**Hand-over after the customer visit: robot arc welding cell**

The customer fabricates steel box beams and cannot find enough welders. They want an arc welding cell with one six-axis robot arm and two work stations, so that one beam is changed while the other is welded. We expect to sell 200 cells a year.

**The work**
- Beams are 220 mm square and 2,424 mm long overall, with end plates 250 mm square and 12 mm thick. They weigh about 106 kg.
- Each station must also take 500 kg, and beams down to 2.0 m long.
- A crane loads the work from above, with a beam's top at most 1.2 m above the floor.
- Long seams on all four sides are welded lying flat. A quarter turn may take 2 s.
- Work must stay held in every position if the air fails, and must never turn while loose.

**The robot**
- Reach 2,010 mm to the wrist centre, payload 12 kg, return to a taught point within 0.1 mm.
- Tool flange: 62 mm spigot, 50 mm bore, eight M4 on a 56 mm circle.
- Welding at 350 A, 60 % duty, from 300 mm wire spools to EN ISO 544. No trailing torch cable may catch the work, and no welding current may pass through bearings.

**The site**
- Flat shop floor, no pit; spatter and grinding dust.
- Floor space 4.6 by 3.8 m, turning work included, robot swing and supply cables excluded. At most 2.6 t without work.
- 200 V servo supply, 24 V control, air at 6 bar. Emergency stop to ISO 13849, category 3. Controller, welding source, fence and light curtains stand apart.

**Price and shop**
A middle-priced product: cost matters, but downtime matters more. We are machine builders. The volume pays for no moulds or press tools, and our mills take plates up to 1.2 m long but no large welded frames.

# The design

## What the beam asks for

Three load cases set the stations, each with 500 kg (4.9 kN) of work:

- **Level:** the work lies on rests, half its weight at each end.
- **On its side:** one clamp at each end carries 2.45 kN.
- **Upside down:** all 4.9 kN hangs on whatever holds the work down.

The robot must reach the far top edge of the farthest beam end with the torch upright.

## Layout: two beams round one arm

| Choice | Taken | Rejected, and why |
|---|---|---|
| Stations | parallel, 1,100 mm either side of the robot | in line: 2 × 4.1 = 8.2 m long; on a turntable: a circle of at least 4.0 m in a 3.8 m space |
| Turning the work | driven headstock, free tailstock | headstock alone: 4.9 kN × 1.53 m = 7.5 kN m on one spindle, against 0.8 kN m at each end |
| Robot height | 730 mm riser | on the floor: the far seam needs 1,829 of the 1,860 mm from axis 2 to the wrist, so the torch can hardly tilt; the riser cuts this to 1,532 mm |
| Torch cable | through the upper arm and wrist | outside: its loop sweeps past clamps and work |
| Side clamps | screw-driven jaws | a 63 mm air cylinder pushes 1.87 kN, less than the 2.45 kN needed |

Reach is 150 + 760 + √(1,082² + 200²) = 2,010 mm. The table axis is 1,040 mm high and the beam hangs 70 mm below it, so its top is at 1,080 mm and that of its end plates at 1,095 mm. The fixtures, which sweep a radius of 0.58 m, still clear the bed.

## Holding a beam in any position

Each fixture has two jaws on linear rails, closed by one left-and-right-hand Tr20x4 screw and an air motor. At stall they clamp with about 4.4 kN. The thread's 4° lead locks itself.

The pads sit 195 mm from the screw, so each jaw tips with 4.4 × 0.195 = 0.86 kN m. Two rails, with carriages 125 mm apart, take this as 3.4 kN a carriage.

An upright 63 mm cylinder on each jaw presses the end plate onto its rest. Four give 7.5 kN against 4.9 kN when inverted. Check valves in a block on the fixture keep them down, and its pressure switch reads the air they trap. With these alone, one burnt hose beyond the block would leave that end at most 1.87 kN against 2.45 kN. So each cylinder has one more at its own port, and both keep 2 × 1.87 = 3.7 kN. Five sensors a fixture must agree before a table turns.

The tailstock bolts to threads 60 mm apart through slots with 60 mm of travel. It moves in by about 0.54 m with its whole foot on the ways, which suits beams down to 1.88 m.

## Torque, axis by axis

Arm masses are estimates, to be weighed.

| Axis | Needs | Motor, ratio | Gives, rated / peak |
|---|---|---|---|
| 1 | start a stretched arm, about 165 kg m² | 2 kW, 132:1 | 980 / 2,450 N m: 210°/s in 0.25 s at best |
| 2 | hold it level, about 980 N m | 2 kW, 145:1 | 1,170 / 3,060 N m |
| 3 | about 330 N m | 1 kW, 121:1 | 410 / 1,030 N m |
| 4 | 12 kg at 0.20 m: 24 N m | 200 W, 80:1 | 35 / 105 N m |
| 5 | 12 kg at 0.20 m: 24 N m | 150 W, 80:1 | 26 / 73 N m |
| 6 | 12 kg at 0.12 m: 14 N m | 150 W, 49:1 | 15 / 36 N m |
| Table | 4.9 kN × 0.07 m = 343 N m, plus about 100 for drag and unbalance | 2 kW, 155:1 | 1,150 / 2,900 N m |

Axes 1 to 3 and the tables use cycloidal reducers, whose own main bearings carry the joint. One 2 kW motor serves four places.

In the riser, the shoulder's peak torque gives 3.06 kN m / 320 cm³ = 10 MPa at the hand hole, its weakest section.

## The price of a hollow arm

A 54 mm bore along axis 4 pushes its motor off centre, so a spur pair follows the strain wave reducer. Its 0.12 mm of backlash at a 54 mm radius would be 1 mm at a torch tip 474 mm off the axis. A sprung scissor gear takes this up for loads of up to about 16 N m at axis 4.

Axes 5 and 6 are driven by belts in the fork's two tines. Axis 6 crosses the bend through bevel gears and ends in a hollow output gear.

## Frames we cannot machine after welding

Ways, column soles and spindle seats are milled as loose plates, then welded. The two spindles are therefore brought into line at erection: jack screws set height and tilt, and eccentric pins in a groove set the column sideways by 1.5 mm each way.

Columns are 5 mm sheet closed by a 12 mm face. Walls of 15 mm would use up most of the spare mass.

| Pieces | Material | Process, and what it asks |
|---|---|---|
| Base, gear housings | cast iron | sand cast, milled; draft, and stock on machined faces |
| Turret, lower arm | ductile iron | sand cast on cores; an aluminium arm of this outline would bend over twice as much |
| Elbow casing, upper arm, fork, wrist body | aluminium A356 | sand cast, machined; light where mass costs torque |
| Gears, shafts, tool flange | 42CrMo4 | turned; teeth hobbed and induction hardened |
| Riser, beds, columns, fixtures | mild steel S235 | sawn tube, cut plate, bent sheet, welded |
| Jaw pads, slip rings | copper | sawn; laser-cut |
| Faceplate and jaw insulators | phenolic laminate | turned; cut from sheet |

Motors, reducers, bearings, linear guides, air parts, feeder, torch and seam tracker are bought.

## Current and cables

350 A at 60 % duty is 350 × √0.6 = 271 A continuous, carried by 95 mm² lead. It returns through copper pads, straps, a slip ring and twin brushes: 350 A / 16 cm² = 22 A/cm². Laminate discs and bushed screws insulate all four faceplates, so it has no path through spindles. Straps alone would leave a share to the tail jaws' carriages and screw bearings. So 3 mm of laminate and bushed screws part every jaw from its carriages and screw nut; the head jaws don't need it, but all eight are alike. The laminate has to hold off only what a strap drops at half of 350 A: 175 A × 0.17 mΩ = 0.03 V.

The control trunk hangs in a 1.7 m loop in the riser and twists about 105° a metre. The welding lead has only 0.94 m and twists 193° a metre. It has its own clamps, and its terminal sits on a removable cover.

## Building and servicing it

1. Weld and paint the frames. Assemble base, turret and swivel reducer on the bench.
2. Add lower arm, elbow and upper arm. The wrist is built separately and joined by eight screws.
3. Fit the welding gear and thread the harnesses; then close the fixed clamps and covers.
4. Level, anchor and grout the beds. Align the columns; fit spindles and fixtures.

Rotary unions come out with their hoses after two screws. Jaw pads are wear parts; buffer rings and stop lever are renewed after a crash.

## Check against the brief

| Target | Verdict |
|---|---|
| Reach 2,010 mm | met |
| Payload 12 kg | not shown yet: with its centre within 200 mm of the wrist centre and 120 mm of axis 6, it takes 23.5 of 26 N m at axis 5 and 14.1 of 15 at axis 6, so they have little to spare; the wrist's own weight must still be added, and the drives strengthened if need be |
| Return within 0.1 mm | to be tested |
| Tool flange, wire spool | met: 62 mm spigot, 50 mm bore, eight M4 on 56 mm; spool S300 |
| 500 kg a station | met: clamping 4.4 against 2.45 kN, hold-down 7.5 against 4.9 kN |
| Beams down to 2.0 m | met, 1.88 m |
| Beam top at most 1.2 m when loaded | met, 1.10 m over the end plates |
| Seams on all four sides | within reach; access close to the clamps to be tested |
| Quarter turn in 2 s | met: 1.15 s at 78°/s, plus starting and stopping |
| Held without air | by design, if the main fails or a cylinder hose burns through: 3.7 against 2.45 kN an end; both to be tested |
| Never turns while loose | sensor interlock; to be tested |
| No trailing torch cable | met, it runs inside; but the seam tracker's 6 mm cable hangs outside the wrist and could catch the work: open until it has a guarded route |
| 350 A at 60 % duty | torch rated 350 A, brushes 400 A; heating to be tested |
| Current kept out of bearings | by design: spindles and jaws insulated; stray current in the jaws' carriages and screw bearings is to be tested |
| Spatter and dust | guards and seals; to be tested |
| 200 V, 24 V, air at 6 bar | met: servomotors, controls and clamps are rated for these |
| Milled plates up to 1.2 m | met, 1.11 m |
| No pit | met: fixtures turn 1,040 − 580 = 460 mm above the floor |
| No moulds or press tools | met: our parts are sand cast, cut, bent or machined |
| Floor 4.6 × 3.8 m | met, 4.10 × 3.36 m |
| Mass 2.6 t | likely: 0.26 + 0.21 + 2 × 0.945 = 2.36 t, but mostly estimated; to be summed piece by piece |
| Emergency stop, category 3 | two channels; to be validated |
| Price | not costed; to be worked out for 200 cells a year before release |

Trade-offs I accept:

- Aligning the spindles costs erection time.
- Axes 1 to 3 give rated torque and top speed only at different times: at 5,075 rpm the shoulder's motor holds 2 kW / 531 rad/s = 3.8 of its 9.55 N m.
- The tail fixture is turned only through the clamped beam.

Still open before release:

- Axis 1's end buffers take about 200 J, while a stretched arm at full speed carries ½ × 165 × 3.67² = 1,100 J. The safety unit must limit speed near the ends to below √(2 × 200 / 165) = 1.56 rad/s, or 89°/s; this is to be set and validated.
- The welding lead's twisting life needs a test; if it fails, the lead needs more free length.

design.py (build123d, millimetres) builds the pieces and their assembly, and ends with product, the parts list, where each made piece names the folder of its shop programs. Its other words: bodies: what moves as one, the first standing still; joins: how the copies of a body hold; joints: a tree, each at 0 in the pose drawn; stops: copies that meet at the end of a range; couples: gears, screws, belts and cables; followers: pushed along until they touch; cables: drawn only; order: each copy with the way it comes from, and how far; show: about six seconds of the product at work; stands: false if it is held, hung or bolted down; mounted: what a wall, door or bench holds; carries: the load of its use; yearly: how many are made in a year; spec: the ratings, loads, sizes and flows of such a product; drives: what moves each axis; tools: tool points with their payload; harnesses: wires and cables with their ends, holds and runs, cut to length. Part 1 of 7:

FILE: design.py
"""Arc welding cell: a six-axis hollow-arm robot of 2010 mm reach on a riser, between two head-and-tailstock positioners."""

import math
from bisect import bisect
from collections import namedtuple
from contextlib import contextmanager
from functools import cache
from itertools import accumulate

from build123d import *


# An outline is a list of circles (u, v, radius) that a band wraps anticlockwise; radius 0 is a corner, a negative one a hollow.
# Across X, u and v are y and z; across Y, x and z; across Z, x and y. A turned profile is a list of (diameter, height).
Holes = namedtuple("Holes", "name axis points mouth end d kind")
Seat = namedtuple("Seat", "name axis at mouth floor d cored fit", defaults=(0, False))
Groove = namedtuple("Groove", "name axis at mouth floor d")
Pocket = namedtuple("Pocket", "name axis outline mouth floor")
Facing = namedtuple("Facing", "name axis outline mouth floor")
Slot = namedtuple("Slot", "name axis outline mouth floor")
EdgeBreak = namedtuple("EdgeBreak", "name axis outline mouth floor inside", defaults=(False,))
Gear = namedtuple("Gear", "module teeth z0 z1 shift lapped", defaults=(0, False))
Channel = namedtuple("Channel", "length width height t")
Motor = namedtuple("Motor", "label width stator brake length spigot lip shaft reach key pcd screw end_screw grams")
Cycloid = namedtuple("Cycloid", "carrier spigot flange z0 z1 length bore case_ring case_screw out_ring out_screw")
Pulley = namedtuple("Pulley", "teeth bore z0 seat screw")
O = (0, 0)


def ring(pcd, count, start=0.0, at=O):
    """Points on a bolt circle."""
    turns = [math.radians(start + 360 * k / count) for k in range(count)]
    return tuple((at[0] + pcd / 2 * math.cos(a), at[1] + pcd / 2 * math.sin(a)) for a in turns)


def polar(r, angle, at=O):
    return ring(2 * r, 1, angle, at)[0]


def grid(du, dv, at=O):
    """The four corners of a bolt pattern."""
    return [(at[0] + i * du / 2, at[1] + j * dv / 2) for i, j in ((1, 1), (-1, 1), (-1, -1), (1, -1))]


def box(u0, u1, v0, v1, r=0):
    return [(u1 - r, v1 - r, r), (u0 + r, v1 - r, r), (u0 + r, v0 + r, r), (u1 - r, v0 + r, r)]


def square(du, dv, r=0, at=O):
    return box(at[0] - du / 2, at[0] + du / 2, at[1] - dv / 2, at[1] + dv / 2, r)


def disc(d, at=O):
    return [(*at, d / 2)]


def inset(outline, by):
    return [(u, v, r - by) for u, v, r in outline]


def steps(z, *lands):
    """A stepped run of a turned profile from height z: each land is (diameter, height at which it ends)."""
    starts = [z, *(end for _, end in lands)]
    return [point for (d, end), start in zip(lands, starts) for point in ((d, start), (d, end))]


def belt_span(length, small, large):
    """Centre distance of two pulleys under a belt of that pitch length."""
    free = length - BELT_PITCH * (small.teeth + large.teeth) / 2
    step = BELT_PITCH * (large.teeth - small.teeth) / math.pi
    return (free + math.sqrt(free**2 - 2 * step**2)) / 4


# ---- Standards
PITCH = {3: 0.5, 4: 0.7, 5: 0.8, 6: 1, 8: 1.25, 10: 1.5, 12: 1.75, 16: 2, 20: 2.5}
TAP_DRILL = {3: 2.5, 4: 3.3, 5: 4.2, 6: 5, 8: 6.8, 10: 8.5, 12: 10.2, 16: 14, 20: 17.5}
CLEAR = {3: 3.4, 4: 4.5, 5: 5.5, 6: 6.6, 8: 9, 10: 11, 12: 13.5, 16: 18}
CAP_HEAD = {3: (5.5, 2.5), 4: (7, 3), 5: (8.5, 4), 6: (10, 5), 8: (13, 6), 10: (16, 8), 12: (18, 10), 16: (24, 14)}  # ISO 4762: head, key
WASHER = {5: (5.3, 10, 1), 8: (8.4, 16, 1.6), 12: (13, 24, 2.5), 16: (17, 30, 3)}  # ISO 7089: bore, outside, thickness
LARGE_WASHER = (13, 37, 3)  # ISO 7093
INSULATING_BUSH, BUSH_FLANGE_T = {5: (8, 11.5), 8: (11, 7.5), 12: (16, 12.5)}, 2  # the sleeve's outside and length
LEAD_IN, PLAY, DRAFT, STOCK = 0.5, 0.05, 1.5, 3
RING_GRIP, PRESS_GRIP = 0.02, 0.08  # interference of a bearing ring or pin, and of a seal or sleeve
RING_PLAY = 0.02  # round the outer ring of a floating bearing
CLAMP_GAP, ROLL_CLAMP_GAP = 0.3, 1  # between two pieces whose screws clamp a bearing ring; on axis 4 they clamp the seal track with it
SPIGOT_PLAY = 0.08  # of a turned spigot in a milled seat
PILOT_PLAY = 0.06  # over a reducer's spigot or a clamped bearing ring, in a seat too large for the boring head
PRESSURE_ANGLE, BACKLASH, LAPPED_BACKLASH = 20, 0.06, 0.005  # the backlash comes off each gear of a pair
SLOT_PLAY, SLOT_TRAVEL = 0.02, 1  # of a dowel across its slot, and along it
EDGE_BREAK = 0.4  # milled on the large plates; other cut metal is brushed or filed by hand before its coat, and drawn square


def dowel_cuts(axis, dowels, mouth, end, d, kind="reamed through"):
    """The first dowel locates the piece in a reamed hole. The second only clocks it, in a slot that points at the first"""
    first, second = dowels
    along = math.degrees(math.atan2(second[1] - first[1], second[0] - first[0]))
    floor = end + math.copysign(0.5, end - mouth) if "through" in kind else end
    return [Holes("dowel hole", axis, [first], mouth, end, d, kind),
            Slot("dowel slot", axis, [(*p, (d + SLOT_PLAY) / 2) for p in ring(SLOT_TRAVEL, 2, along, second)], mouth, floor)]


def edge_break(outline, h, sign=1):
    """The chamfer round a plate's face at the height h, which looks up (1) or down (-1)."""
    return EdgeBreak("edges", "Z", outline, h, h - sign * EDGE_BREAK)


# ---- Axes
RISER_H = 730
ANCHOR_DEPTH = 5  # the anchors are drawn only this far into the floor
SHOULDER = (150, 505)  # forward of axis 1, above the mounting face
LOWER_ARM_L, ELBOW_RISE, UPPER_ARM_L, FLANGE_L = 760, 200, 1082, 100
WRIST_BEND = 60
SWIVEL_RANGE, SHOULDER_RANGE, ELBOW_RANGE = (-180, 180), (-105, 155), (-86, 160)

# ---- Stops of axes 1 to 3, which act so many degrees beyond the controller's limits
# Axes 1 and 2 run onto thick polyurethane rings on hardened pins. Pins and seats bear 75 kN, against 13 and 22 kN from the drives' peak torque;
# the rings take about 200 J, and the safety unit keeps the speed near a limit below that. Rings and lever are renewed after a crash.
Buffer = namedtuple("Buffer", "r angle d lug")  # on the lower arm: its place about the axis, its diameter and that of the lugs
OVERRUN = 3
BUFFER_D, BUFFER_CORE, BUFFER_L, BUFFER_THREAD = 32, 22, 16, 22
BUFFER_RING_D, BUFFER_RING_L, BUFFER_STRETCH, LUG_TOP = 50, 20, 0.5, -114
SHOULDER_BUFFER, ELBOW_BUFFER = Buffer(140, 90, BUFFER_RING_D, 40), Buffer(105, 237, BUFFER_D, 34)
STOP_PIN_R, STOP_PIN_D, STOP_PIN_L, STOP_PIN_OUT, BUFFER_PIN_L = 190, 25, 80, 30, 60
STOP_PIN_GRIP = 0.04  # the pins are oversize, so that every one is tight in its reamed seat
STOP_FACE, STOP_PAD_W, STOP_PAD_TOP, STOP_PIVOT, STOP_LEVER_T = 182, 200, 163, (0, 100), 20
BUFFER_PIN_FLOOR, STOP_PAD_BACK = STOP_FACE + BUFFER_RING_L - BUFFER_PIN_L, 136
PIVOT_D, PIVOT_SPIGOT, PIVOT_OUT = 22, 11, STOP_LEVER_T + 1
# The lever hangs upright by its heavy tail, and gives way to either side so that axis 1 has a full turn; a buffer then backs its shank close under the head
STOP_HEAD, STOP_SHANK, STOP_BACKING = (0, 80, 14), 11, 60
STOP_FLANK = [(-STOP_SHANK - 6, 67, -6), (-STOP_SHANK - 20, 36, -20), (0, 0, 26), (-30, -52, 12)]
STOP_LEVER = [STOP_HEAD, *STOP_FLANK, *((-u, v, r) for u, v, r in STOP_FLANK[::-1])]
STOP_SWING = math.degrees(math.asin((STOP_PIN_R * math.sin(math.radians(OVERRUN)) + STOP_PIN_D / 2 + STOP_HEAD[2]) / STOP_HEAD[1]))


def chord_angle(chord, r):
    return 2 * math.degrees(math.asin(chord / 2 / r))


def stop_lugs(buffer, travel, at=O):
    """Centres of the two lugs that a buffer meets just beyond a joint's range."""
    r, angle, d, lug = buffer
    beyond = OVERRUN + chord_angle((lug + d) / 2, r)
    return [polar(r, angle - travel[0] + beyond, at), polar(r, angle - travel[1] - beyond, at)]


SHOULDER_LUGS, ELBOW_LUGS = stop_lugs(SHOULDER_BUFFER, SHOULDER_RANGE, SHOULDER), stop_lugs(ELBOW_BUFFER, ELBOW_RANGE)
SWIVEL_BUFFERS = [polar(STOP_SHANK + BUFFER_RING_D / 2, 90 + side * (STOP_SWING + 90), polar(STOP_BACKING, 90 + side * STOP_SWING, STOP_PIVOT)) for side in (-1, 1)]
ARM_BUFFERS = [polar(buffer.r, buffer.angle - 90, (x, 0)) for buffer, x in ((SHOULDER_BUFFER, 0), (ELBOW_BUFFER, LOWER_ARM_L))]

# ---- Bought drive units; a motor peaks at three times its rated torque, and keeps its rated power above its rated speed
LARGE_MOTOR = Motor("AC servomotor 2 kW 9.55 N m 200 V 16 A, 36 V per 1000 rpm, to 5200 rpm,", 130, 115, 150, 185, 110, 6, 22, 45, 8, 145, 8, 6, 9600)
ELBOW_MOTOR = Motor("AC servomotor 1 kW 4.8 N m 200 V 7 A, 41 V per 1000 rpm, to 4500 rpm,", 130, 80, 115, 150, 110, 6, 22, 45, 8, 145, 8, 6, 6800)
ROLL_MOTOR = Motor("AC servomotor 200 W 0.64 N m 200 V, to 6000 rpm,", 60, 54, 80, 100, 50, 3, 14, 30, 5, 70, 5, 5, 1400)
WRIST_MOTOR = Motor("AC servomotor 150 W 0.48 N m 200 V, to 6000 rpm,", 40, 62, 88, 108, 30, 2.5, 8, 18, 3, 46, 4, 3, 700)
HOLLOW_RV = Cycloid(170, 199, 250, 30, 55, 73, 71, ring(233, 14, 90), 10, ring(142, 9), 12)
SHOULDER_RV = Cycloid(150, 186, 221, 30, 55, 80, 22, ring(204, 16, 11.25), 10, ring(122, 12), 10)
ELBOW_RV = Cycloid(104, 130, 159, 25, 45, 65, 22, ring(145, 16, 11.25), 6, ring(82, 9), 8)
HOLLOW_RATIO, SHOULDER_RATIO, ELBOW_RATIO, WAVE_RATIO = 36.75, 145, 121, 50
INPUT_HUB, INPUT_TIP = 35, 8
WAVE_FLANGE, WAVE_NOSE, WAVE_OUTPUT, WAVE_FLANGE_T, WAVE_L = 93, 72, 54, 10, 38  # strain wave unit, size 20
WAVE_PCD, WAVE_OUT_PCD, BEND_CUP_TURN = 82, 32, 30
WAVE_OUT_RING, BEND_RING = ring(WAVE_OUT_PCD, 6), ring(WAVE_OUT_PCD, 6, BEND_CUP_TURN)
WAVE_RING = ring(WAVE_PCD, 8, 22.5)
BELT_PITCH, BELT_Y, PULLEY_TOP = 3, 90, 96
BEND_BELT, TWIST_BELT = (603, 6), (789, 8)  # pitch length, width
BEND_PULLEYS = Pulley(25, 8, 82, 92, 3), Pulley(40, 10, 84, 92, 4)
TWIST_PULLEYS = Pulley(20, 8, 82, 92, 3), Pulley(72, 10, 84, 92, 4)
BEVEL_MODULE, BEVEL_PINION, BEVEL_WHEEL, BEVEL_FACE = 1, 15, 36, 6
BEARINGS = {"6816": (80, 100, 10), "RB9016": (90, 130, 16), "CRBS708": (70, 86, 8), "6806": (30, 42, 7),
            "6800": (10, 19, 5), "688": (8, 16, 5), "608": (8, 22, 7), "32015": (75, 115, 25)}
FLOATING_BEARINGS = "6816", "6806"  # tight on the shaft only, and free to slide in the housing

# ---- Gears
SWIVEL_WHEEL, SWIVEL_PINION = Gear(2, 90, 94, 108), Gear(2, 25, 0, 16)
TABLE_WHEEL, TABLE_PINION = Gear(2, 93, 94, 108), Gear(2, 22, 0, 16)
ROLL_WHEEL, ROLL_PINION, SCISSOR_GEAR = Gear(1.5, 72, 214, 232), Gear(1.5, 45, 0, 13), Gear(1.5, 45, 13, 19)
TWIST_WHEEL, TWIST_PINION = Gear(1, 80, 57, 67, -0.3, True), Gear(1, 14, 57, 67, 0.3, True)  # lapped as a pair after hardening; hobbed to that size
SWIVEL_OFFSET, ROLL_OFFSET, TWIST_OFFSET = (a.module * (a.teeth + b.teeth) / 2 for a, b in
                                            ((SWIVEL_WHEEL, SWIVEL_PINION), (ROLL_WHEEL, ROLL_PINION), (TWIST_WHEEL, TWIST_PINION)))


def tip(gear):
    return gear.module * (gear.teeth + 2 + 2 * gear.shift)


def backlash(gear):
    return LAPPED_BACKLASH if gear.lapped else BACKLASH


# ---- Base, heights from the mounting face; behind the near beam
FOOT, FOOT_T, FOOT_BOLTS, FOOT_DOWELS = 375, 24, grid(335, 335), [(170, -110), (170, 110)]
BASE_PARTING, BASE_H, DECK_UNDER, DECK = 2, 191, 118, 140
BASE_DRUM = [(0, FOOT_T - 2), (372, FOOT_T - 2), (356, FOOT_T + 10), (348, BASE_H), (0, BASE_H)]
BASE_WELL = [(0, DECK + 8), (196, DECK + 8), (208, DECK - 2), (310, DECK - 2), (322, DECK + 4), (326, BASE_H), (0, BASE_H)]
BASE_ROOM = [(0, -STOCK), (328, -STOCK), (326, DECK_UNDER - 10), (310, DECK_UNDER - 2), (0, DECK_UNDER - 2)]
BASE_BACK, PORT_END, PORT_W, PORT_Z = -270, -110, 264, 68
PORT_PLATE, PORT_WINDOW = square(PORT_W, 124, 8, (0, PORT_Z)), square(PORT_W - 36, 92, 10, (0, PORT_Z))
PORT_SCREWS = [*grid(PORT_W - 16, 108, (0, PORT_Z)), (0, PORT_Z - 54), (0, PORT_Z + 54)]
LIFTING_HOLES, BASE_EARTH = grid(264, 340), (-100, 172)
TUBE_FLANGE, TUBE_D, TUBE_BORE, TUBE_WAY = 80, 65, 59, 68
BASE_CLAMP_X, BASE_CLAMP_Z = -130, 84
CLAMP_PITCH, CLAMP_H, CLAMP_L = 50, 48, 16


def clamp_screws(at, turn=0):
    """The two screws of a loom clamp whose cable runs at that angle."""
    return ring(CLAMP_PITCH, 2, turn + 90, at)


BASE_CUTS = [Holes("lifting and earth threads", "Z", [*LIFTING_HOLES, BASE_EARTH], FOOT_T, -STOCK, 8, "tapped through"),
             Holes("vent holes", "Z", ring(280, 4, 30) + ring(280, 4, 60), DECK - 2, DECK_UNDER - 2, 6.6, "through"),
             Facing("mounting face", "Z", square(362, 362), -STOCK, 0),
             Facing("stop face", "X", box(-STOP_PAD_W / 2, STOP_PAD_W / 2, FOOT_T, STOP_PAD_TOP + 8), FOOT / 2, STOP_FACE),
             Seat("pivot seat", "X", STOP_PIVOT, STOP_FACE, STOP_FACE - PIVOT_SPIGOT, PIVOT_D + RING_PLAY, 0, True),
             *(Seat("buffer pin seat", "X", at, STOP_FACE, BUFFER_PIN_FLOOR, STOP_PIN_D, 0, True) for at in SWIVEL_BUFFERS),
             Holes("pivot thread", "X", [STOP_PIVOT], STOP_FACE - PIVOT_SPIGOT, STOP_PAD_BACK, 12, "tapped through"),
             Seat("reducer pilot", "Z", O, DECK + 8, DECK, HOLLOW_RV.carrier + PILOT_PLAY, 0, True),
             Seat("guide tube seat", "Z", O, DECK, DECK - 3, TUBE_FLANGE, 0, True),
             Seat("cable bore", "Z", O, DECK - 3, DECK_UNDER - 3, TUBE_BORE),
             Holes("anchor holes", "Z", FOOT_BOLTS, FOOT_T, 0, CLEAR[16], "through"),
             *dowel_cuts("Z", FOOT_DOWELS, 0, 14, 12, "reamed"),
             Holes("bolt seats", "Z", HOLLOW_RV.out_ring, DECK_UNDER - 2, DECK_UNDER, 22, "counterbore"),
             Holes("reducer bolts", "Z", HOLLOW_RV.out_ring, DECK_UNDER, DECK, CLEAR[12], "through"),
             Holes("clamp threads", "Z", clamp_screws((BASE_CLAMP_X, 0)), BASE_CLAMP_Z, BASE_CLAMP_Z + 14, 5, "tapped"),
             Holes("connector plate threads", "X", PORT_SCREWS, BASE_BACK, BASE_BACK + 10, 5, "tapped")]
GASKET_T, GASKET_GAP, PORT_T = 1, 0.8, 4  # the gaskets are squeezed 20 %
# The two sockets' locking levers look away from each other, and the inlets between the hoods have 22 mm for fingers on each side
INLET_Y, SOCKET_SPREAD, INLET_SPREAD = -41, 102, 44
SIGNAL_SOCKET, MAIN_SOCKET = ring(SOCKET_SPREAD, 2, 0, (INLET_Y, PORT_Z))
TRACKER_INLET, GAS_INLET = ring(INLET_SPREAD, 2, 90, (INLET_Y, PORT_Z))
SOCKET_PITCH = (32, 83)  # heavy-duty housing, size 10B of EN 175301-801
SOCKET_SCREWS = grid(*SOCKET_PITCH, MAIN_SOCKET) + grid(*SOCKET_PITCH, SIGNAL_SOCKET)
BOARD_AT, BOARD_SIZE, BOARD_T, STANDOFF_L = (81, PORT_Z), (60, 84), 1.6, 8
BOARD_HOLES = grid(50, 74)
BATTERY_AT, BATTERY_PITCH, BATTERY_SEAT = (-220, -70), 56, 7
BATTERY_SCREWS = ring(BATTERY_PITCH, 2, 90, BATTERY_AT)
PORT_FLOOR = PORT_Z - 46
BASE_CUTS += [Holes("battery screw seats", "Z", BATTERY_SCREWS, BASE_PARTING, BATTERY_SEAT, 12, "counterbore"),
              Holes("battery screws", "Z", BATTERY_SCREWS, BATTERY_SEAT, PORT_FLOOR, CLEAR[4], "through")]

# ---- The gear room of a hollow reducer: in the turret, and in each headstock
CASE_SEAT, MOTOR_SEAT, SWIVEL_MOTOR = DECK + HOLLOW_RV.z1, 280, (-SWIVEL_OFFSET, 0)
CENTRE_BEARING_Z, CENTRE_SEAL_Z, PINION_Z, PINION_L = 254, 266, 233, 39
GEAR_DOME = [(0, CASE_SEAT - STOCK), (264, CASE_SEAT - STOCK), (262, 218), (226, 230), (222, 260), (160, MOTOR_SEAT), (0, MOTOR_SEAT)]
GEAR_ROOM = [(0, CASE_SEAT - STOCK), (190, CASE_SEAT - STOCK), (190, 252), (76, 252), (76, 270), (0, 270)]
PINION_ROOM = [(0, 222), (88, 222), (100, 228), (100, 256), (88, 262), (0, 262)]
MOTOR_PAD = square(138, 138, 14, SWIVEL_MOTOR)
GEAR_ROOM_CUTS = [Seat("reducer pilot", "Z", O, CASE_SEAT, 215, HOLLOW_RV.spigot + PILOT_PLAY, 186, True),
                  Seat("gear room", "Z", O, 215, 251, 196, 186),
                  Seat("bearing seat", "Z", O, 252, CENTRE_BEARING_Z + 10, 100 + RING_PLAY, 72, True),
                  Seat("inner ring relief", "Z", O, CENTRE_BEARING_Z + 10, CENTRE_SEAL_Z - LEAD_IN, 95, 72),  # only the outer ring meets the shoulder
                  Seat("seal seat", "Z", O, CENTRE_SEAL_Z - LEAD_IN, CENTRE_SEAL_Z + 10, 85, 0, True),
                  Seat("motor pilot", "Z", SWIVEL_MOTOR, MOTOR_SEAT, MOTOR_SEAT - 7, LARGE_MOTOR.spigot, 0, True),
                  Seat("pinion well", "Z", SWIVEL_MOTOR, MOTOR_SEAT - 7, PINION_ROOM[-1][1] - 1, 58),
                  Holes("reducer threads", "Z", HOLLOW_RV.case_ring, CASE_SEAT, CASE_SEAT + 18, 10, "tapped"),
                  Holes("motor threads", "Z", ring(LARGE_MOTOR.pcd, 4, 45, SWIVEL_MOTOR), MOTOR_SEAT, MOTOR_SEAT - 16, 8, "tapped")]
GUIDE_TUBE = steps(DECK - 3, (TUBE_FLANGE + PRESS_GRIP, DECK), (TUBE_D, MOTOR_SEAT - 1)), steps(DECK - 3, (TUBE_BORE + 1.5, MOTOR_SEAT - 40), (TUBE_BORE, MOTOR_SEAT - 1))
UNION_PLAY, DRIVE_SLOT_W, DRIVE_SLOT_DEPTH = 0.5, 8, 5  # a rotary union's rotor slides into its spindle, and is turned by two lugs in slots


def drive_slots(mouth, floor):
    return [Pocket("drive slot", "Z", square(24, DRIVE_SLOT_W, 3.5, at), mouth, floor) for at in ring(TUBE_D + 2, 2)]


GUIDE_TUBE_SLOTS = drive_slots(MOTOR_SEAT - 1, MOTOR_SEAT - 1 - DRIVE_SLOT_DEPTH)
TUBE_LINER = (steps(DECK_UNDER - 8, (TUBE_BORE - 0.4, MOTOR_SEAT - 43)) + steps(MOTOR_SEAT - 40, (TUBE_BORE + PRESS_GRIP, MOTOR_SEAT - 1), (66, MOTOR_SEAT + 5)),
              [(56, DECK_UNDER - 8), (53, DECK_UNDER - 2), (53, MOTOR_SEAT - 6), (56, MOTOR_SEAT + 1), (63, MOTOR_SEAT + 5)])  # bell-mouthed, for the cables to turn in
END_WASHER_D, END_WASHER_T = 32, 3


def pinion_blank(gear):
    return steps(0, (tip(gear), gear.z1), (36, PINION_L)), steps(0, (LARGE_MOTOR.shaft, PINION_L))


# ---- Turret
TURRET_PARTING, TURRET_FLOOR, TURRET_RIM, TURRET_WALL = 197, 211, 308, 12
TURRET_PLAN = [(0, 0, 182), (-110, 152, 30), (-176, 85, 30), (-176, -80, 30), (-76, -178, 30), (105, -178, 30)]
ARM_FACE = -125  # y of both reducers' output faces
CHEEK_OUT, CHEEK_IN, CHEEK_WEB = ARM_FACE + SHOULDER_RV.z1, -20, -45
CHEEK = [(*SHOULDER, 122), (-24, 300, 20), (-34, TURRET_FLOOR, 10), (150, TURRET_FLOOR, 10), (202, 255, -40)]
COWL = [(280, (0, 0), 356), (360, (42, -6), 346), (450, (104, -18), 312)]  # height, centre, diameter
COWL_TOP = Plane((-60, -20, 300), z_dir=(-0.4, 0.35, 1))
LOOM_WINDOW, TRUNK_CLAMP, TURRET_CLAMP, CLAMP_POST_Z = (112, 334), (72, 24), (72, -176), 310
SPOOL_PAD_Y, SPOOL_PAD_AT = 186, (-70, 268)
SPOOL_SCREWS = grid(70, 44, SPOOL_PAD_AT)
SHOULDER_ROOM = [(0, CHEEK_OUT - STOCK), (180, CHEEK_OUT - STOCK), (180, -41), (176, -39), (76, -39), (64, CHEEK_WEB + 1), (0, CHEEK_WEB + 1)]
TURRET_CLIPS, WELD_WINDOW = [(-12, -96), (-60, -194)], square(36, 54, 17, (6, 322))
ARM_RELIEF = [(200, 340, 0), (114, 340, 0), (114, 268, 0), (200, 268, 0)]  # lets the lower arm reach its forward stop
SHOULDER_GREASE = Holes("grease ways", "Y", ring(164, 4, 0, SHOULDER), CHEEK_IN + STOCK, SHOULDER_ROOM[3][1], 8, "tapped through")
SWIVEL_GREASE = Holes("swivel grease ways", "Z", [(-20, 63), (34, 57)], MOTOR_SEAT, GEAR_ROOM[2][1], 8, "tapped through")
TURRET_CUTS = [Holes("drain holes", "Z", [(-40, -160), (-40, 155), (140, 60)], TURRET_PARTING, TURRET_FLOOR, 6.6, "through"),
               SHOULDER_GREASE, SWIVEL_GREASE,
               Holes("stop pin seat", "Z", [(-STOP_PIN_R, 0)], TURRET_PARTING, TURRET_PARTING + STOP_PIN_L - STOP_PIN_OUT, STOP_PIN_D, "reamed"),
               Seat("reducer face", "Z", O, CASE_SEAT - STOCK, CASE_SEAT, 270, 186),
               Pocket("motor face", "Z", square(134, 134, 9, SWIVEL_MOTOR), MOTOR_SEAT + STOCK, MOTOR_SEAT), *GEAR_ROOM_CUTS,
               Seat("tube way", "Z", O, CENTRE_SEAL_Z + 10, MOTOR_SEAT + 1, TUBE_WAY),
               Seat("shoulder reducer face", "Y", SHOULDER, CHEEK_OUT - STOCK, CHEEK_OUT, 226, 174),
               Seat("shoulder reducer pilot", "Y", SHOULDER, CHEEK_OUT, CHEEK_WEB + 1, SHOULDER_RV.spigot + PILOT_PLAY, 174, True),
               Pocket("shoulder motor face", "Y", square(134, 134, 9, SHOULDER), CHEEK_IN + STOCK, CHEEK_IN),
               Holes("shoulder reducer threads", "Y", [(SHOULDER[0] + u, SHOULDER[1] + v) for u, v in SHOULDER_RV.case_ring], CHEEK_OUT, CHEEK_OUT + 18, 10, "tapped"),
               Holes("spool arm threads", "Y", SPOOL_SCREWS, SPOOL_PAD_Y, SPOOL_PAD_Y - 14, 8, "tapped"),
               Holes("clamp threads", "Z", [*clamp_screws(TRUNK_CLAMP), *clamp_screws(TURRET_CLAMP, 90), *TURRET_CLIPS], CLAMP_POST_Z, CLAMP_POST_Z - 14, 5, "tapped")]


def motor_cuts(at, face, wall, turn):
    """Pilot, input seal seat and threads for a 130 mm servomotor on a face that looks toward +y."""
    return [Seat("motor pilot", "Y", at, face, face - 7, LARGE_MOTOR.spigot, 0, True), Seat("input seal seat", "Y", at, face - 7, face - 18, 50, 0, True),
            Seat("input gear way", "Y", at, face - 18, face - wall, 40), Holes("motor threads", "Y", ring(LARGE_MOTOR.pcd, 4, turn + 45, at), face, face - 15, 8, "tapped")]


TURRET_CUTS += motor_cuts(SHOULDER, CHEEK_IN, 25, 0)

# ---- Lower arm: x from the shoulder to the elbow, y backward, z away from the robot's middle plane
ARM_PARTING, ARM_WALL, ARM_BOLT_SEAT, ARM_HUB = 150, 8, 149, 118
LOWER_ARM = [(x, y0, y1, z0, z1, (4, 5), ARM_PARTING) for x, y0, y1, z0, z1 in (
    (-110, -110, 110, 122, 196), (10, -110, 110, 122, 197), (110, -98, 82, 121, 198), (240, -78, 58, 114, 196), (360, -72, 50, 112, 192),
    (550, -70, 50, 112, 188), (680, -71, 62, 120, 184), (752, -72, 72, 122, 181), (832, -72, 72, 122, 180))]
LOWER_ARM_ENDS = dict(start=(110, "z"), end=(72, "z"))
Hub = namedtuple("Hub", "x d well top unit")
ARM_HUBS = Hub(0, 180, 146, 200, SHOULDER_RV), Hub(LOWER_ARM_L, 126, 100, 184, ELBOW_RV)
ARM_WINDOWS = [((168, 4), 54, 215), ((380, -11), 50, 95), ((470, -11), 50, 95), ((620, -8), 40, 95)]  # centre, diameter, z beyond the skin
ARM_CLAMPS, ARM_PAD_Z, ARM_CLIPS = [(246, -12), (497, -12)], 200, [(272, -40), (471, -40)]
ARM_PADS = [((clamp[0] + clip[0]) / 2, clamp[1]) for clamp, clip in zip(ARM_CLAMPS, ARM_CLIPS)]
CAP_T, ARM_BOSSES, ARM_BOSS_Z = 2, [(284, 41), (395, 41)], 190
ARM_SIDE_PADS = (262, 412, -78, 56)  # from and to along the arm, and their two faces
STOP_BOSSES, STOP_PIN_FLOOR = (STOP_PIN_D + 24, BUFFER_CORE + 6), ARM_HUB + STOP_PIN_L - 2 * BUFFER_RING_L  # under the two buffers


def cap_screws(hub, at=O):
    return ring((hub.d + hub.well) / 2, 4, 45, at)


def hub_cuts(hub):
    at = (hub.x, 0)
    return [Seat("hub face", "Z", at, ARM_HUB - STOCK, ARM_HUB, hub.d + 4),
            Seat("reducer pilot", "Z", at, ARM_HUB, -ARM_FACE, hub.unit.carrier + PILOT_PLAY, 0, True),
            Seat("cap face", "Z", at, hub.top + STOCK, hub.top, hub.d + 4, hub.well - 12),
            Seat("bolt face", "Z", at, ARM_BOLT_SEAT + STOCK, ARM_BOLT_SEAT, hub.well - 2),
            Holes("reducer bolts", "Z", [(hub.x + u, v) for u, v in hub.unit.out_ring], -ARM_FACE, ARM_BOLT_SEAT, CLEAR[hub.unit.out_screw], "through"),
            Holes("cap threads", "Z", cap_screws(hub, at), hub.top, hub.top - 10, 4, "tapped")]


LOWER_ARM_CUTS = [*hub_cuts(ARM_HUBS[0]), *hub_cuts(ARM_HUBS[1]),
                  Holes("tooling holes", "Z", [(70, 72), (70, -72), (702, 48), (702, -48)], ARM_PAD_Z - 4, ARM_HUB, 9, "through"),
                  *(Seat("buffer seat", "Z", at, ARM_HUB - STOCK, ARM_HUB, buffer.d + 2) for at, buffer in zip(ARM_BUFFERS, (SHOULDER_BUFFER, ELBOW_BUFFER))),
                  Holes("stop pin seat", "Z", ARM_BUFFERS[:1], ARM_HUB, STOP_PIN_FLOOR, STOP_PIN_D, "reamed"),
                  Holes("buffer thread", "Z", ARM_BUFFERS[1:], ARM_HUB, ARM_HUB + BUFFER_THREAD, 12, "tapped"),
                  Holes("accessory threads", "Z", ARM_BOSSES, ARM_BOSS_Z, ARM_BOSS_Z - 10, 8, "tapped"),
                  Holes("clamp threads", "Z", [*(p for at in ARM_CLAMPS for p in clamp_screws(at)), *ARM_CLIPS], ARM_PAD_Z, ARM_PAD_Z - 26, 5, "tapped through")]

# ---- Elbow casing, about axis 3
NECK_ANGLE, ROLL_AXIS, ROLL_DRIVE = 45, (0, ELBOW_RISE), (-ROLL_OFFSET, ELBOW_RISE)
NECK_PLANE = Plane((0, 0, 0), x_dir=(math.cos(math.radians(NECK_ANGLE)), 0, math.sin(math.radians(NECK_ANGLE))), z_dir=(0, -1, 0))
NECK = [(*row, (6, 4), 0) for row in ((-98, -98, 90, -8, 76), (8, -100, 90, -8, 76), (74, -102, 58, -9, 76), (135, -103, 0, -36, 74),
                                      (205, -103, -44, -50, 70), (255, -102, -30, -50, 64), (320, -96, -20, -46, 52))]
NECK_ROOM = [(52, -90, -70, 4, 62, 4), (104, -92, -28, -10, 64, 4), (138, -92, -14, -24, 62, 4), (206, -92, -54, -36, 58, 4)]
NECK_ENDS = dict(start=(98, "z"), end=(40, "dome"))
CASING_OUT, CASING_IN, CASING_BACK, CASING_FRONT, BARREL_D = ARM_FACE + ELBOW_RV.z1, 10, 175, 300, 154
GEAR_CASE_Y, GEAR_CASE_END, GEAR_ROOM_END = -144, 276, 236
GEAR_CASE = [(*ROLL_AXIS, BARREL_D / 2 - 1), (GEAR_CASE_Y + 16, ELBOW_RISE + 50, 16), (GEAR_CASE_Y + 16, ELBOW_RISE - 50, 16)]
ROLL_ROOM = [(*ROLL_AXIS, 60), (*ROLL_DRIVE, 49)]
GEAR_COVER_T = 15
GEAR_COVER_SCREWS = [(y, ELBOW_RISE + s * z) for y, z in ((59, 34), (0, 68), (-68, 61), (-130, 52)) for s in (1, -1)]
GEAR_COVER_DOWELS = [(-36, ELBOW_RISE + 65), (-102, ELBOW_RISE - 58)]
FEEDER_LUG, FEEDER_LUG_SCREWS = [(-104, 58, 13), (-100, 0, 10), (-44, -86, 16), (0, 58, 13)], [(-102, 54), (-76, 58)]
NECK_WINDOW = (132, 58)
RETAINER_RING = ring(142, 8, 22.5)
CABLE_POST_AT, CABLE_POST_L = (-94, ELBOW_RISE + 58), 70
JUNCTION_SCREWS = [(250, 168), (250, 232)]
ELBOW_GREASE = Holes("grease ways", "Y", ring(142, 2, NECK_ANGLE + 90), CASING_IN, -16, 8, "tapped through")
CASING_CUTS = [ELBOW_GREASE, Seat("reducer face", "Y", O, CASING_OUT - STOCK, CASING_OUT, 170, 118),
               Seat("reducer pilot", "Y", O, CASING_OUT, CASING_OUT + 22, ELBOW_RV.spigot + PILOT_PLAY, 118, True),
               Pocket("motor and feeder face", "Y", [(0, 0, 90), (-106, 60, 18), (-102, 0, 15), (-44, -88, 20)], CASING_IN + STOCK + 6, CASING_IN),
               *motor_cuts(O, CASING_IN, 28, NECK_ANGLE),
               Pocket("cover face", "X", inset(GEAR_CASE, -2), CASING_BACK - 2 * STOCK, CASING_BACK),
               Facing("retainer face", "X", disc(BARREL_D + 4, ROLL_AXIS), CASING_FRONT + STOCK, CASING_FRONT),
               Seat("roll bearing seat", "X", ROLL_AXIS, CASING_FRONT, CASING_FRONT - 16, BEARINGS["RB9016"][1] + PILOT_PLAY, 112, True),
               Holes("reducer threads", "Y", ELBOW_RV.case_ring, CASING_OUT, CASING_OUT + 17, 6, "tapped"),
               Holes("feeder threads", "Y", FEEDER_LUG_SCREWS, CASING_IN, CASING_IN - 16, 8, "tapped"),
               Holes("cover threads", "X", GEAR_COVER_SCREWS, CASING_BACK, CASING_BACK + 12, 5, "tapped"),
               Holes("cover dowels", "X", GEAR_COVER_DOWELS, CASING_BACK, CASING_BACK + 10, 5, "reamed"),
               Holes("retainer threads", "X", [(y, ELBOW_RISE + z) for y, z in RETAINER_RING], CASING_FRONT, CASING_FRONT - 12, 5, "tapped"),
               Holes("junction plate threads", "Y", JUNCTION_SCREWS, GEAR_CASE_Y, GEAR_CASE_Y + 14, 6, "tapped")]
COVER_BACK = CASING_BACK - GEAR_COVER_T
ROLL_GREASE = Holes("grease way", "X", [(-48, ELBOW_RISE + 45)], COVER_BACK, CASING_BACK, 8, "tapped through")
GEAR_COVER_CUTS = [ROLL_GREASE, Holes("post thread", "X", [CABLE_POST_AT], COVER_BACK, CASING_BACK, 8, "tapped through"),
                   Seat("seal seat", "X", ROLL_AXIS, COVER_BACK, COVER_BACK + 9, 75, 0, True), Seat("sleeve way", "X", ROLL_AXIS, COVER_BACK + 9, CASING_BACK + 0.5, 64),
                   Seat("motor pilot", "X", ROLL_DRIVE, COVER_BACK, CASING_BACK + 0.5, ROLL_MOTOR.spigot, 0, True),
                   Holes("cover screws", "X", GEAR_COVER_SCREWS, COVER_BACK, CASING_BACK, CLEAR[5], "through"),
                   *dowel_cuts("X", GEAR_COVER_DOWELS, COVER_BACK, CASING_BACK, 5),
                   Holes("motor and reducer threads", "X", [*ring(ROLL_MOTOR.pcd, 4, 45, ROLL_DRIVE), *ring(WAVE_PCD, 8, 22.5, ROLL_DRIVE)],
                         COVER_BACK, CASING_BACK, 5, "tapped through")]
JUNCTION_T, JUNCTION_H, JUNCTION_WALL = 6, 50, 5
JUNCTION_Y = GEAR_CASE_Y - JUNCTION_T
JUNCTION_BOX = [(254, 244, 18), (186, 244, 18), (186, 160, 18), (208, 138, 18), (254, 138, 18)]
JUNCTION_LID_SCREWS = [(258, 248), (182, 248), (258, 134)]
Mouth = namedtuple("Mouth", "at angle width holes")  # a rubber plate shuts it round the bundles; holes: across, height, diameter
LOOM_MOUTH = Mouth((186, 142), 225, 42, [(-9, 27, 13), (8, 32, 12), (6, 16, 7)])
LEAD_MOUTH = Mouth((172, 205), 180, 44, [(-11, 8, 10), (11, 8, 10), (0, 20, 13), (0, 34, 7)])
MOUTH_H, MOUTH_SEAL_T, MOUTH_SQUEEZE = JUNCTION_H - JUNCTION_WALL - 2, 4, 0.8
CASING_CLAMP, CLAMP_PILLAR_L = (137, 99), 30
JUNCTION_PLATE = [*JUNCTION_BOX[:2], (158, 176, -10), (114, 122, 12), (155, 81, 9), (210, 112, -10), JUNCTION_BOX[4]]
PORT_BLOCK, PORT_BLOCK_SCREWS = [(240, 226, 0), (206, 226, 0), (206, 184, 0), (232, 158, 0), (240, 158, 0)], [(226, 216), (230, 182)]

# ---- Axis 4, lengths from axis 3 along the upper arm
ROLL_BORE, ROLL_RING, ROLL_SPLIT = 54, ring(75, 8, 22.5), 292
ROLL_SHAFT = (steps(COVER_BACK - 4, (60, ROLL_WHEEL.z0), (tip(ROLL_WHEEL), ROLL_WHEEL.z1), (100, CASING_FRONT - 16), (90, ROLL_SPLIT - ROLL_CLAMP_GAP)),
              steps(COVER_BACK - 4, (ROLL_BORE, ROLL_SPLIT - ROLL_CLAMP_GAP)))
ROLL_SHAFT_HOLES = [Holes("arm bolts", "Z", ROLL_RING, ROLL_SPLIT, ROLL_WHEEL.z0, CLEAR[8], "through")]
GENERATOR_SEAT = ROLL_MOTOR.reach - GEAR_COVER_T  # the motor's shaft bottoms in the wave generator, and an end screw holds that against the gear's thrust
GENERATOR_END = GENERATOR_SEAT + 3
SCISSOR_HUB, SCISSOR_TOP, SCISSOR_WASHER_T = 42, 25.2, 2
# For fitting, a 4 mm setting pin through both halves holds their teeth in line; once the drive is home it is pulled out through a plugged port in the casing
SETTING_ANGLE, SETTING_PIN_D = 165, 4
SCISSOR_R, SCISSOR_WIRE, SCISSOR_PIN_D = 25.5, 6, 5
SCISSOR_PINS, SCISSOR_PRELOAD = (SETTING_ANGLE - 18, SETTING_ANGLE + 18), 11  # the pins' angles, and the degrees that the spring is spread
SCISSOR_TURN = math.degrees(2 * BACKLASH / (ROLL_PINION.module * ROLL_PINION.teeth))
SCISSOR_PIN_ARC = chord_angle(SCISSOR_PIN_D, SCISSOR_R)
SCISSOR_ARC = 360 - (SCISSOR_PINS[1] - SCISSOR_PINS[0]) - SCISSOR_PIN_ARC + 2 * SCISSOR_TURN
PINION_PIN, SCISSOR_PIN, SETTING_PIN = (polar(SCISSOR_R, angle) for angle in (*SCISSOR_PINS, SETTING_ANGLE))
ROLL_MESH = 180 / ROLL_PINION.teeth + SCISSOR_TURN
SETTING_PORT = Holes("setting pin port", "X", [polar(SCISSOR_R, SETTING_ANGLE + ROLL_MESH, ROLL_DRIVE)], GEAR_CASE_END - 2, GEAR_CASE_END - 12, 8, "tapped through")
CASING_CUTS += [SETTING_PORT]
ROLL_PINION_BLANK = steps(0, (tip(ROLL_PINION), ROLL_PINION.z1), (SCISSOR_HUB - PLAY, SCISSOR_TOP)), steps(0, (14, SCISSOR_TOP))
ROLL_PINION_HOLES = [Holes("screw holes", "Z", WAVE_OUT_RING, SCISSOR_TOP, 0, CLEAR[6], "through"),
                     Holes("pin hole", "Z", [PINION_PIN], 0, ROLL_PINION.z1, SCISSOR_PIN_D, "reamed through"),
                     Holes("setting hole", "Z", [SETTING_PIN], 0, ROLL_PINION.z1, SETTING_PIN_D, "reamed through")]
SCISSOR_BLANK = steps(SCISSOR_GEAR.z0, (tip(SCISSOR_GEAR), SCISSOR_GEAR.z1)), steps(SCISSOR_GEAR.z0, (SCISSOR_HUB, SCISSOR_GEAR.z1))
SCISSOR_HOLES = [Holes("pin way", "Z", [PINION_PIN], SCISSOR_GEAR.z1, SCISSOR_GEAR.z0, SCISSOR_PIN_D + 1, "through"),
                 Holes("pin hole", "Z", [SCISSOR_PIN], SCISSOR_GEAR.z1, SCISSOR_GEAR.z0, SCISSOR_PIN_D, "reamed through"),
                 Holes("setting hole", "Z", [SETTING_PIN], SCISSOR_GEAR.z1, SCISSOR_GEAR.z0, SETTING_PIN_D, "reamed through")]
RETAINER_END = 325
RETAINER = ([(BARREL_D, CASING_FRONT), (BARREL_D, 306), (132, 306), (126, RETAINER_END)], steps(CASING_FRONT, (118, 303), (106, 313), (120, RETAINER_END)))
RETAINER_HOLES = [Holes("screw holes", "Z", RETAINER_RING, CASING_FRONT, 306, CLEAR[5], "through")]
TUBE_END, WRIST_FLANGE_D, WRIST_RING, WRIST_PILOT = 705, 148, ring(132, 8, 22.5), 104
WRIST_DOWEL = (0, 66)
UPPER_ARM = [(116, 330), (116, 380), (113, 560), (112, 660), (118, 680), (WRIST_FLANGE_D, 695), (WRIST_FLANGE_D, TUBE_END)]
UPPER_ARM_SPIGOT = steps(ROLL_SPLIT, (90, UPPER_ARM[0][1]))
SEAL_TRACK = steps(CASING_FRONT, (100, UPPER_ARM[0][1])), steps(CASING_FRONT, (90, UPPER_ARM[0][1]))
UPPER_ARM_PILOT = steps(TUBE_END, (WRIST_PILOT - 2 * PLAY, TUBE_END + 4))
UPPER_ARM_ROOM = [(ROLL_BORE, ROLL_SPLIT - STOCK), (ROLL_BORE, 322), (98, 356), (96, 660), (90, 695), (90, TUBE_END + 4 + STOCK)]
UPPER_ARM_PANEL, UPPER_ARM_FLAT = box(352, 648, -26, 26, 20), 54.5
UPPER_ARM_HOLES = [Holes("roll shaft threads", "Z", ROLL_RING, ROLL_SPLIT, ROLL_SPLIT + 20, 8, "tapped"),
                   Holes("dowel hole", "Z", [WRIST_DOWEL], TUBE_END, TUBE_END - 8, 5, "reamed"),
                   Holes("wrist bolts", "Z", WRIST_RING, TUBE_END, TUBE_END - 12, CLEAR[6], "through")]
BOLT_NICHES = [Pocket("bolt niche", axis, square(18, 30, 3.5, (u, TUBE_END - 27)), side * WRIST_FLANGE_D / 2, side * 55)  # flat-bottomed
               for axis in "XY" for side in (1, -1) for u in (WRIST_RING[0][1], -WRIST_RING[0][1])]

# ---- Fork, about the wrist centre
FORK_BACK = TUBE_END - UPPER_ARM_L
FORK_SIDE = [(0, 0, 56), (-200, -528, 600), (-342, 50, 20), (-342, -30, 20), (-220, -640, -600)]
FORK_HALF, TINE_IN, BELT_FLOOR, PLATE_FLOOR, BEND_SEAT = 100, 75, 81, 74, -68
FORK_COLLAR = [(0, FORK_BACK - STOCK), (WRIST_FLANGE_D, FORK_BACK - STOCK), (WRIST_FLANGE_D, -362), (140, -355), (84, -336), (0, -336)]
FORK_GAP = [(80, TINE_IN, 0), (-120, TINE_IN - 40, 40), (-168, 0, 42), (-120, 40 - TINE_IN, 40), (80, -TINE_IN, 0)]
FORK_BOSS = [(0, -TINE_IN - 1), (106, -TINE_IN - 1), (106, -64), (96, -60), (94, -45), (0, -45)]
FORK_ROOM, FORK_ROOM_HALF = box(-350, -220, -31, 61, 8), 66
WRIST_MOTOR_Z = 35
TUNNEL, TUNNEL_WALL = [(3, -12, 22), (-3, -12, 22)], 4  # the torch cable's own way under the motors, walled off from their room
BULKHEAD_D, BULKHEAD_T, BULKHEAD_SEAT, BULKHEAD_HOLES = 98, 6, FORK_BACK + 9, [(36, -6), (-36, -6)]  # squeezed 17 %; it grips the motors' cables
BEND_MOTOR, TWIST_MOTOR = ((-math.sqrt(belt_span(belt[0], *pulleys) ** 2 - WRIST_MOTOR_Z**2), WRIST_MOTOR_Z)
                           for belt, pulleys in ((BEND_BELT, BEND_PULLEYS), (TWIST_BELT, TWIST_PULLEYS)))
SIDE_COVER_T = 3
SIDE_COVER_SCREWS = [(-20, 51), (-100, 58.5), (-180, 64.5), (-265, 64), (-355, 45), (-355, -25), (-265, -34.5), (-180, -34.5), (-100, -41), (-20, -47.5)]
FORK_CLIPS = [SIDE_COVER_SCREWS[5], SIDE_COVER_SCREWS[0]]
MOTOR_PLATE, MOTOR_PLATE_T, MOTOR_PLATE_SLOTS = box(-23, 23, -40, 22, 7), 3, [(-12, -32), (12, -32)]


def tine_cuts(side, motor):
    return [Facing("cover face", "Y", inset(FORK_SIDE, -1), side * (FORK_HALF + STOCK), side * FORK_HALF),
            Pocket("belt room", "Y", inset(FORK_SIDE, 11), side * FORK_HALF, side * BELT_FLOOR),
            Pocket("motor plate seat", "Y", box(motor[0] - 27, motor[0] + 27, motor[1] - 43, motor[1] + 23.5, 8.5), side * BELT_FLOOR, side * PLATE_FLOOR),
            Holes("cover threads", "Y", SIDE_COVER_SCREWS, side * FORK_HALF, side * (FORK_HALF - 10), 4, "tapped"),
            Holes("motor plate threads", "Y", [(motor[0] + u, motor[1] + v) for u, v in MOTOR_PLATE_SLOTS], side * PLATE_FLOOR, side * FORK_ROOM_HALF, 4, "tapped through")]


TWIST_PCD = 63
PIVOT_CAP_RING, CARTRIDGE_RING, NOSE_RING, TWIST_RING = ring(80, 3, 60), ring(55, 4, 45), ring(105, 6, 30), ring(TWIST_PCD, 6)
FORK_CUTS = [*tine_cuts(-1, BEND_MOTOR), *tine_cuts(1, TWIST_MOTOR),
             Seat("reducer flange room", "Y", O, -FORK_HALF, BEND_SEAT, WAVE_FLANGE + 1, 60), Seat("reducer pilot", "Y", O, BEND_SEAT, -44, WAVE_NOSE, 60, True),
             Seat("pivot cap pilot", "Y", O, BELT_FLOOR, TINE_IN - 1, 68, 0, True),
             Facing("arm face", "X", disc(WRIST_FLANGE_D + 4), FORK_BACK - STOCK, FORK_BACK), Seat("arm pilot", "X", O, FORK_BACK, FORK_BACK + 5, WRIST_PILOT, 86, True),
             Holes("reducer threads", "Y", WAVE_RING, BEND_SEAT, BEND_SEAT + 12, 5, "tapped"),
             Holes("pivot cap threads", "Y", PIVOT_CAP_RING, BELT_FLOOR, TINE_IN, 4, "tapped through"),
             Seat("bulkhead seat", "X", O, FORK_BACK + 5, BULKHEAD_SEAT, BULKHEAD_D), Holes("dowel hole", "X", [WRIST_DOWEL], FORK_BACK, FORK_BACK + 9, 5, "reamed"),
             Holes("arm threads", "X", WRIST_RING, FORK_BACK, FORK_BACK + 15, 6, "tapped")]

# ---- Wrist body: x along axis 6
WRIST_BACK, WRIST_FACE, WRIST_GAP, WRIST_EAR, WRIST_SIDE = 50, 70, 25, -40, 68
NOSE_D, NOSE_PILOT = 120, 92
NOSE_THROW = polar(0.05, 75)  # the nose's spigot is eccentric: the one of its six screw positions is taken that closes the twist gears' mesh
WRIST_RIM = [(61, 24, 10), (0, 0, NOSE_D / 2), (-16, -66, 16), (16, -66, 16), (61, -24, 10)]
WRIST_GEAR_CASE, WRIST_LUG = [(0, 0, 34), (WRIST_BACK + 1, -31, 0), (WRIST_BACK + 1, 31, 0)], [(0, 0, 31), (WRIST_BACK + 1, -40, 0), (WRIST_BACK + 1, 40, 0)]
TWIST_AXIS, OUTPUT_BEARING_X = (TWIST_OFFSET, 0), 68
BEVEL_HUB_X, REAR_BEARING_X, FRONT_BEARING_X, CIRCLIP_X, GEAR_FLOOR = 20, 26, 46, 53, 56
PINION_SLEEVES = {"Short sleeve": (BEVEL_HUB_X, REAR_BEARING_X), "Long sleeve": (REAR_BEARING_X + BEARINGS["688"][2], FRONT_BEARING_X)}
GEAR_SEAL, SLEEVE_BACK = (55, 63, 5), 48  # a shaft seal on the tool flange's hardened and ground sleeve
CIRCLIP_D = 23  # DIN 472, 22 x 1

BEVEL_ROOM, END_CAP_T = 47, 7  # bored right through, for a straight driver to reach the bend reducer's screws; then a sealing cap shuts it
CARTRIDGE_FLANGE, SHIM_T = 63, 0.3  # the shim is picked to close the bevel gears' mesh
WRIST_GREASE = [Holes("spur grease way", "Y", [(62, 0)], -NOSE_D / 2, -41, 8, "tapped through"), Holes("bevel grease way", "X", [(45, 0)], -34, -22.5, 8, "tapped through")]
WRIST_CUTS = [Facing("nose face", "X", inset(WRIST_RIM, -1), WRIST_FACE + STOCK, WRIST_FACE), Seat("nose pilot", "X", NOSE_THROW, WRIST_FACE, OUTPUT_BEARING_X, NOSE_PILOT, 0, True),
              Seat("gear room", "X", O, OUTPUT_BEARING_X, GEAR_FLOOR, 83), Seat("cable way", "X", O, GEAR_FLOOR, SLEEVE_BACK - 2, GEAR_SEAL[0] + 2),
              Seat("seal seat", "X", O, GEAR_FLOOR, GEAR_FLOOR - GEAR_SEAL[2], GEAR_SEAL[1], GEAR_SEAL[0], True),
              Seat("pinion room", "X", TWIST_AXIS, WRIST_FACE, GEAR_FLOOR, 22.5),
              Holes("front bearing seat", "X", [TWIST_AXIS], GEAR_FLOOR, FRONT_BEARING_X, BEARINGS["608"][1] - RING_GRIP / 2, "bored"),
              Holes("rear bearing seat", "X", [TWIST_AXIS], FRONT_BEARING_X, REAR_BEARING_X, 16 - RING_GRIP / 2, "bored"),
              Holes("shaft way", "X", [TWIST_AXIS], REAR_BEARING_X, 18, 13, "through"),
              Groove("circlip groove", "X", TWIST_AXIS, CIRCLIP_X + 1.1, CIRCLIP_X, CIRCLIP_D), *WRIST_GREASE,
              Seat("cartridge face", "Y", O, WRIST_SIDE + 2, WRIST_SIDE, 72), Seat("bevel gear room", "Y", O, WRIST_SIDE, WRIST_GAP - 1, BEVEL_ROOM, 0, True),
              Seat("reducer pilot", "Y", O, WRIST_EAR - 2, WRIST_EAR, WAVE_OUTPUT, 0, True),
              Holes("nose threads", "X", NOSE_RING, WRIST_FACE, WRIST_FACE - 10, 4, "tapped"),
              Holes("cartridge threads", "Y", CARTRIDGE_RING, WRIST_SIDE, WRIST_SIDE - 8, 3, "tapped"),
              Holes("reducer screws", "Y", BEND_RING, WRIST_EAR, -WRIST_GAP - 6, CLEAR[6], "through")]
CARTRIDGE = steps(66, (BEVEL_ROOM - 0.02, WRIST_SIDE + SHIM_T), (CARTRIDGE_FLANGE, 71), (33, TINE_IN), (30 + RING_GRIP / 2, 83.5)), steps(66, (19 - RING_GRIP / 2, 73), (16, 79), (19 - RING_GRIP / 2, 83.5))
CARTRIDGE_HOLES = [Holes("screw holes", "Z", CARTRIDGE_RING, 71, WRIST_SIDE, CLEAR[3], "through")]
PIVOT_CAP = steps(TINE_IN, (68 - SPIGOT_PLAY, BELT_FLOOR), (88, 83.5)), steps(TINE_IN, (42 + RING_PLAY, 83.5))  # its bearing floats: the bend reducer alone locates axis 5
PIVOT_CAP_HOLES = [Holes("screw holes", "Z", PIVOT_CAP_RING, 83.5, BELT_FLOOR, CLEAR[4], "through")]
TWIST_SHAFT, TWIST_FLAT = (steps(7, (8 + RING_GRIP / 4, CIRCLIP_X), (10, TWIST_PINION.z0), (tip(TWIST_PINION), TWIST_PINION.z1)), []), Pocket("driving flat", "X", box(-10, 10, 5, BEVEL_HUB_X + 0.5, 3.2), 4.2, 3)
TWIST_GEAR = steps(TWIST_WHEEL.z0, (tip(TWIST_WHEEL), TWIST_WHEEL.z1), (74, OUTPUT_BEARING_X), (70, 70 - CLAMP_GAP)), steps(TWIST_WHEEL.z0, (GEAR_SEAL[0] + 0.2, 70 - CLAMP_GAP))
TWIST_GEAR_RING = ring(TWIST_PCD, 6, -180 / TWIST_WHEEL.teeth)
TWIST_GEAR_HOLES = [Holes("screw seats", "Z", TWIST_GEAR_RING, TWIST_WHEEL.z0, 61, 6, "counterbore"), Holes("screw holes", "Z", TWIST_GEAR_RING, 61, 70, CLEAR[3], "through")]
TOOL_RING, TOOL_PIN = ring(56, 8, 22.5), (0, 28)
TOOL_FLANGE = steps(SLEEVE_BACK, (GEAR_SEAL[0], 70), (70, 76), (74, 79), (70, 95), (62, FLANGE_L)), steps(SLEEVE_BACK, (50, FLANGE_L))
TOOL_FLANGE_HOLES = [Holes("tool threads", "Z", TOOL_RING, FLANGE_L, FLANGE_L - 9, 4, "tapped"), Holes("gear threads", "Z", TWIST_RING, 70, 78, 3, "tapped"),
                     Holes("pin hole", "Z", [TOOL_PIN], FLANGE_L, FLANGE_L - 6, 4, "reamed")]
NOSE_SEAT = WRIST_FACE + CLAMP_GAP  # the nose bears on the output bearing's outer ring, so that its screws clamp that ring
NOSE_SPIGOT = [(NOSE_PILOT - 0.6, OUTPUT_BEARING_X + 0.2), (NOSE_PILOT - 0.02, OUTPUT_BEARING_X + 0.5), (NOSE_PILOT - 0.02, NOSE_SEAT)]
NOSE = ([*steps(NOSE_SPIGOT[0][1], (NOSE_PILOT + 1, NOSE_SEAT), (NOSE_D, 78)), (96, 78), (92, 94)], steps(NOSE_SPIGOT[0][1], (86, 76), (79, 87), (82, 94)))
NOSE_HOLES = [Holes("screw holes", "Z", NOSE_RING, 78, WRIST_FACE, CLEAR[4], "through")]

# ---- Welding gear
TORCH_BEND_X, TORCH_DROP, TORCH_CLAMP_X, NECK_D = 340, 180, 292, 18
TORCH_KNEE = (TORCH_BEND_X * math.cos(math.radians(WRIST_BEND)), -TORCH_BEND_X * math.sin(math.radians(WRIST_BEND)))
TRACKER_CLAMP, TRACKER_CLAMP_T = box(-30, 20, -20, 20, 5), 24
TRACKER_CLAMP_CUTS = [Holes("neck bore", "Z", [O], TRACKER_CLAMP_T, 0, NECK_D, "reamed through"),
                      Holes("pinch screw", "Y", [(-18, 12)], 20, 0, CLEAR[5], "through"), Holes("pinch thread", "Y", [(-18, 12)], -20, -1, 5, "tapped through"),
                      Holes("plate threads", "Y", [(10, 6), (10, 18)], -20, -12, 4, "tapped")]
TRACKER, TRACKER_HALF = box(224, 312, -342, -240, 5), 20
TRACKER_SCREWS = [(234, -262), (234, -318)]
TRACKER_PLATE, TRACKER_PLATE_T = [(232, -246, 8), (204, -244, 6), (160, -274, 8), (176, -326, 7), (232, -328, 8)], 4
FEEDER_SCREWS = [(-226, 150), (-150, 116)]
FEEDER_BRACKET = [(-76, 58, 12), (-128, 84, -10), (-140, 118, 12), (-222, 160, 14), (-240, 136, 10), (-208, 72, 10), (-122, 32, 10)]
BRACKET_T, FEEDER_INSULATOR_T = 8, 3
FEEDER_FACE = CASING_IN - FEEDER_INSULATOR_T  # the feeder is live: a plate and two bushes insulate it from the arm
SPOOL_AT, SPOOL_D, SPOOL_W, SPOOL_BORE = (-85, 413), 300, 103, 51  # spool S300 of EN ISO 544
SPOOL_PIN, AXLE_FLANGE_T, SPOOL_SEAT = (44.5, 0), 14, 20
SPOOL_END = SPOOL_SEAT + SPOOL_W
CONDUIT_AT, CONDUIT_ANGLE = (-282, 588), 115
SPOOL_ARM = [(-30, 244, 14), (*SPOOL_AT, 56), (-268, 596, 16), (-296, 574, 16), (-270, 520, 16), (-180, 360, -40), (-110, 244, 14)]
CONDUIT_LOOP = [(-430, 220, 1580), (-650, 200, 1605), (-836, 160, 1640), (-924, 120, 1781), (-859, 80, 1942), (-634, 30, 2116)]
SPOOL_ARM_HOLES = [Holes("clip thread", "Z", [(-48, 443)], BRACKET_T, 0, 5, "tapped through")]
SPOOL_HUB_SCREWS, CONDUIT_SCREWS = ring(64, 3, 90, SPOOL_AT), ring(26, 2, CONDUIT_ANGLE, CONDUIT_AT)

# ---- Riser and torch cleaner
RISER_TUBE, RISER_WALL, RISER_TOP, RISER_TOP_T, RISER_FOOT, RISER_FOOT_T = 220, 10, 420, 48, 500, 20
RISER_ANCHORS, RISER_RIB, RIB_T = grid(420, 420), [(0, 0, 0), (90, 0, 0), (90, 15, 0), (15, 90, 0), (0, 90, 0)], 12
RISER_WELL, RISER_DOWEL_DEPTH = 190, 18  # the trunk's loop and the welding lead hang in the tube
# The welding inlet sits on the cover of a hand hole, so that its terminal is made up outside. A clamp facing the hole takes the twist of axis 1 off it
HAND_HOLE_AT, RISER_COVER_T, WELD_INLET, WELD_INLET_PITCH = (0, 220), 6, (-30, 165), 42
HAND_HOLE, RISER_COVER, RISER_COVER_SCREWS = square(130, 170, 20, HAND_HOLE_AT), square(176, 196, 12, HAND_HOLE_AT), grid(154, 150, HAND_HOLE_AT)
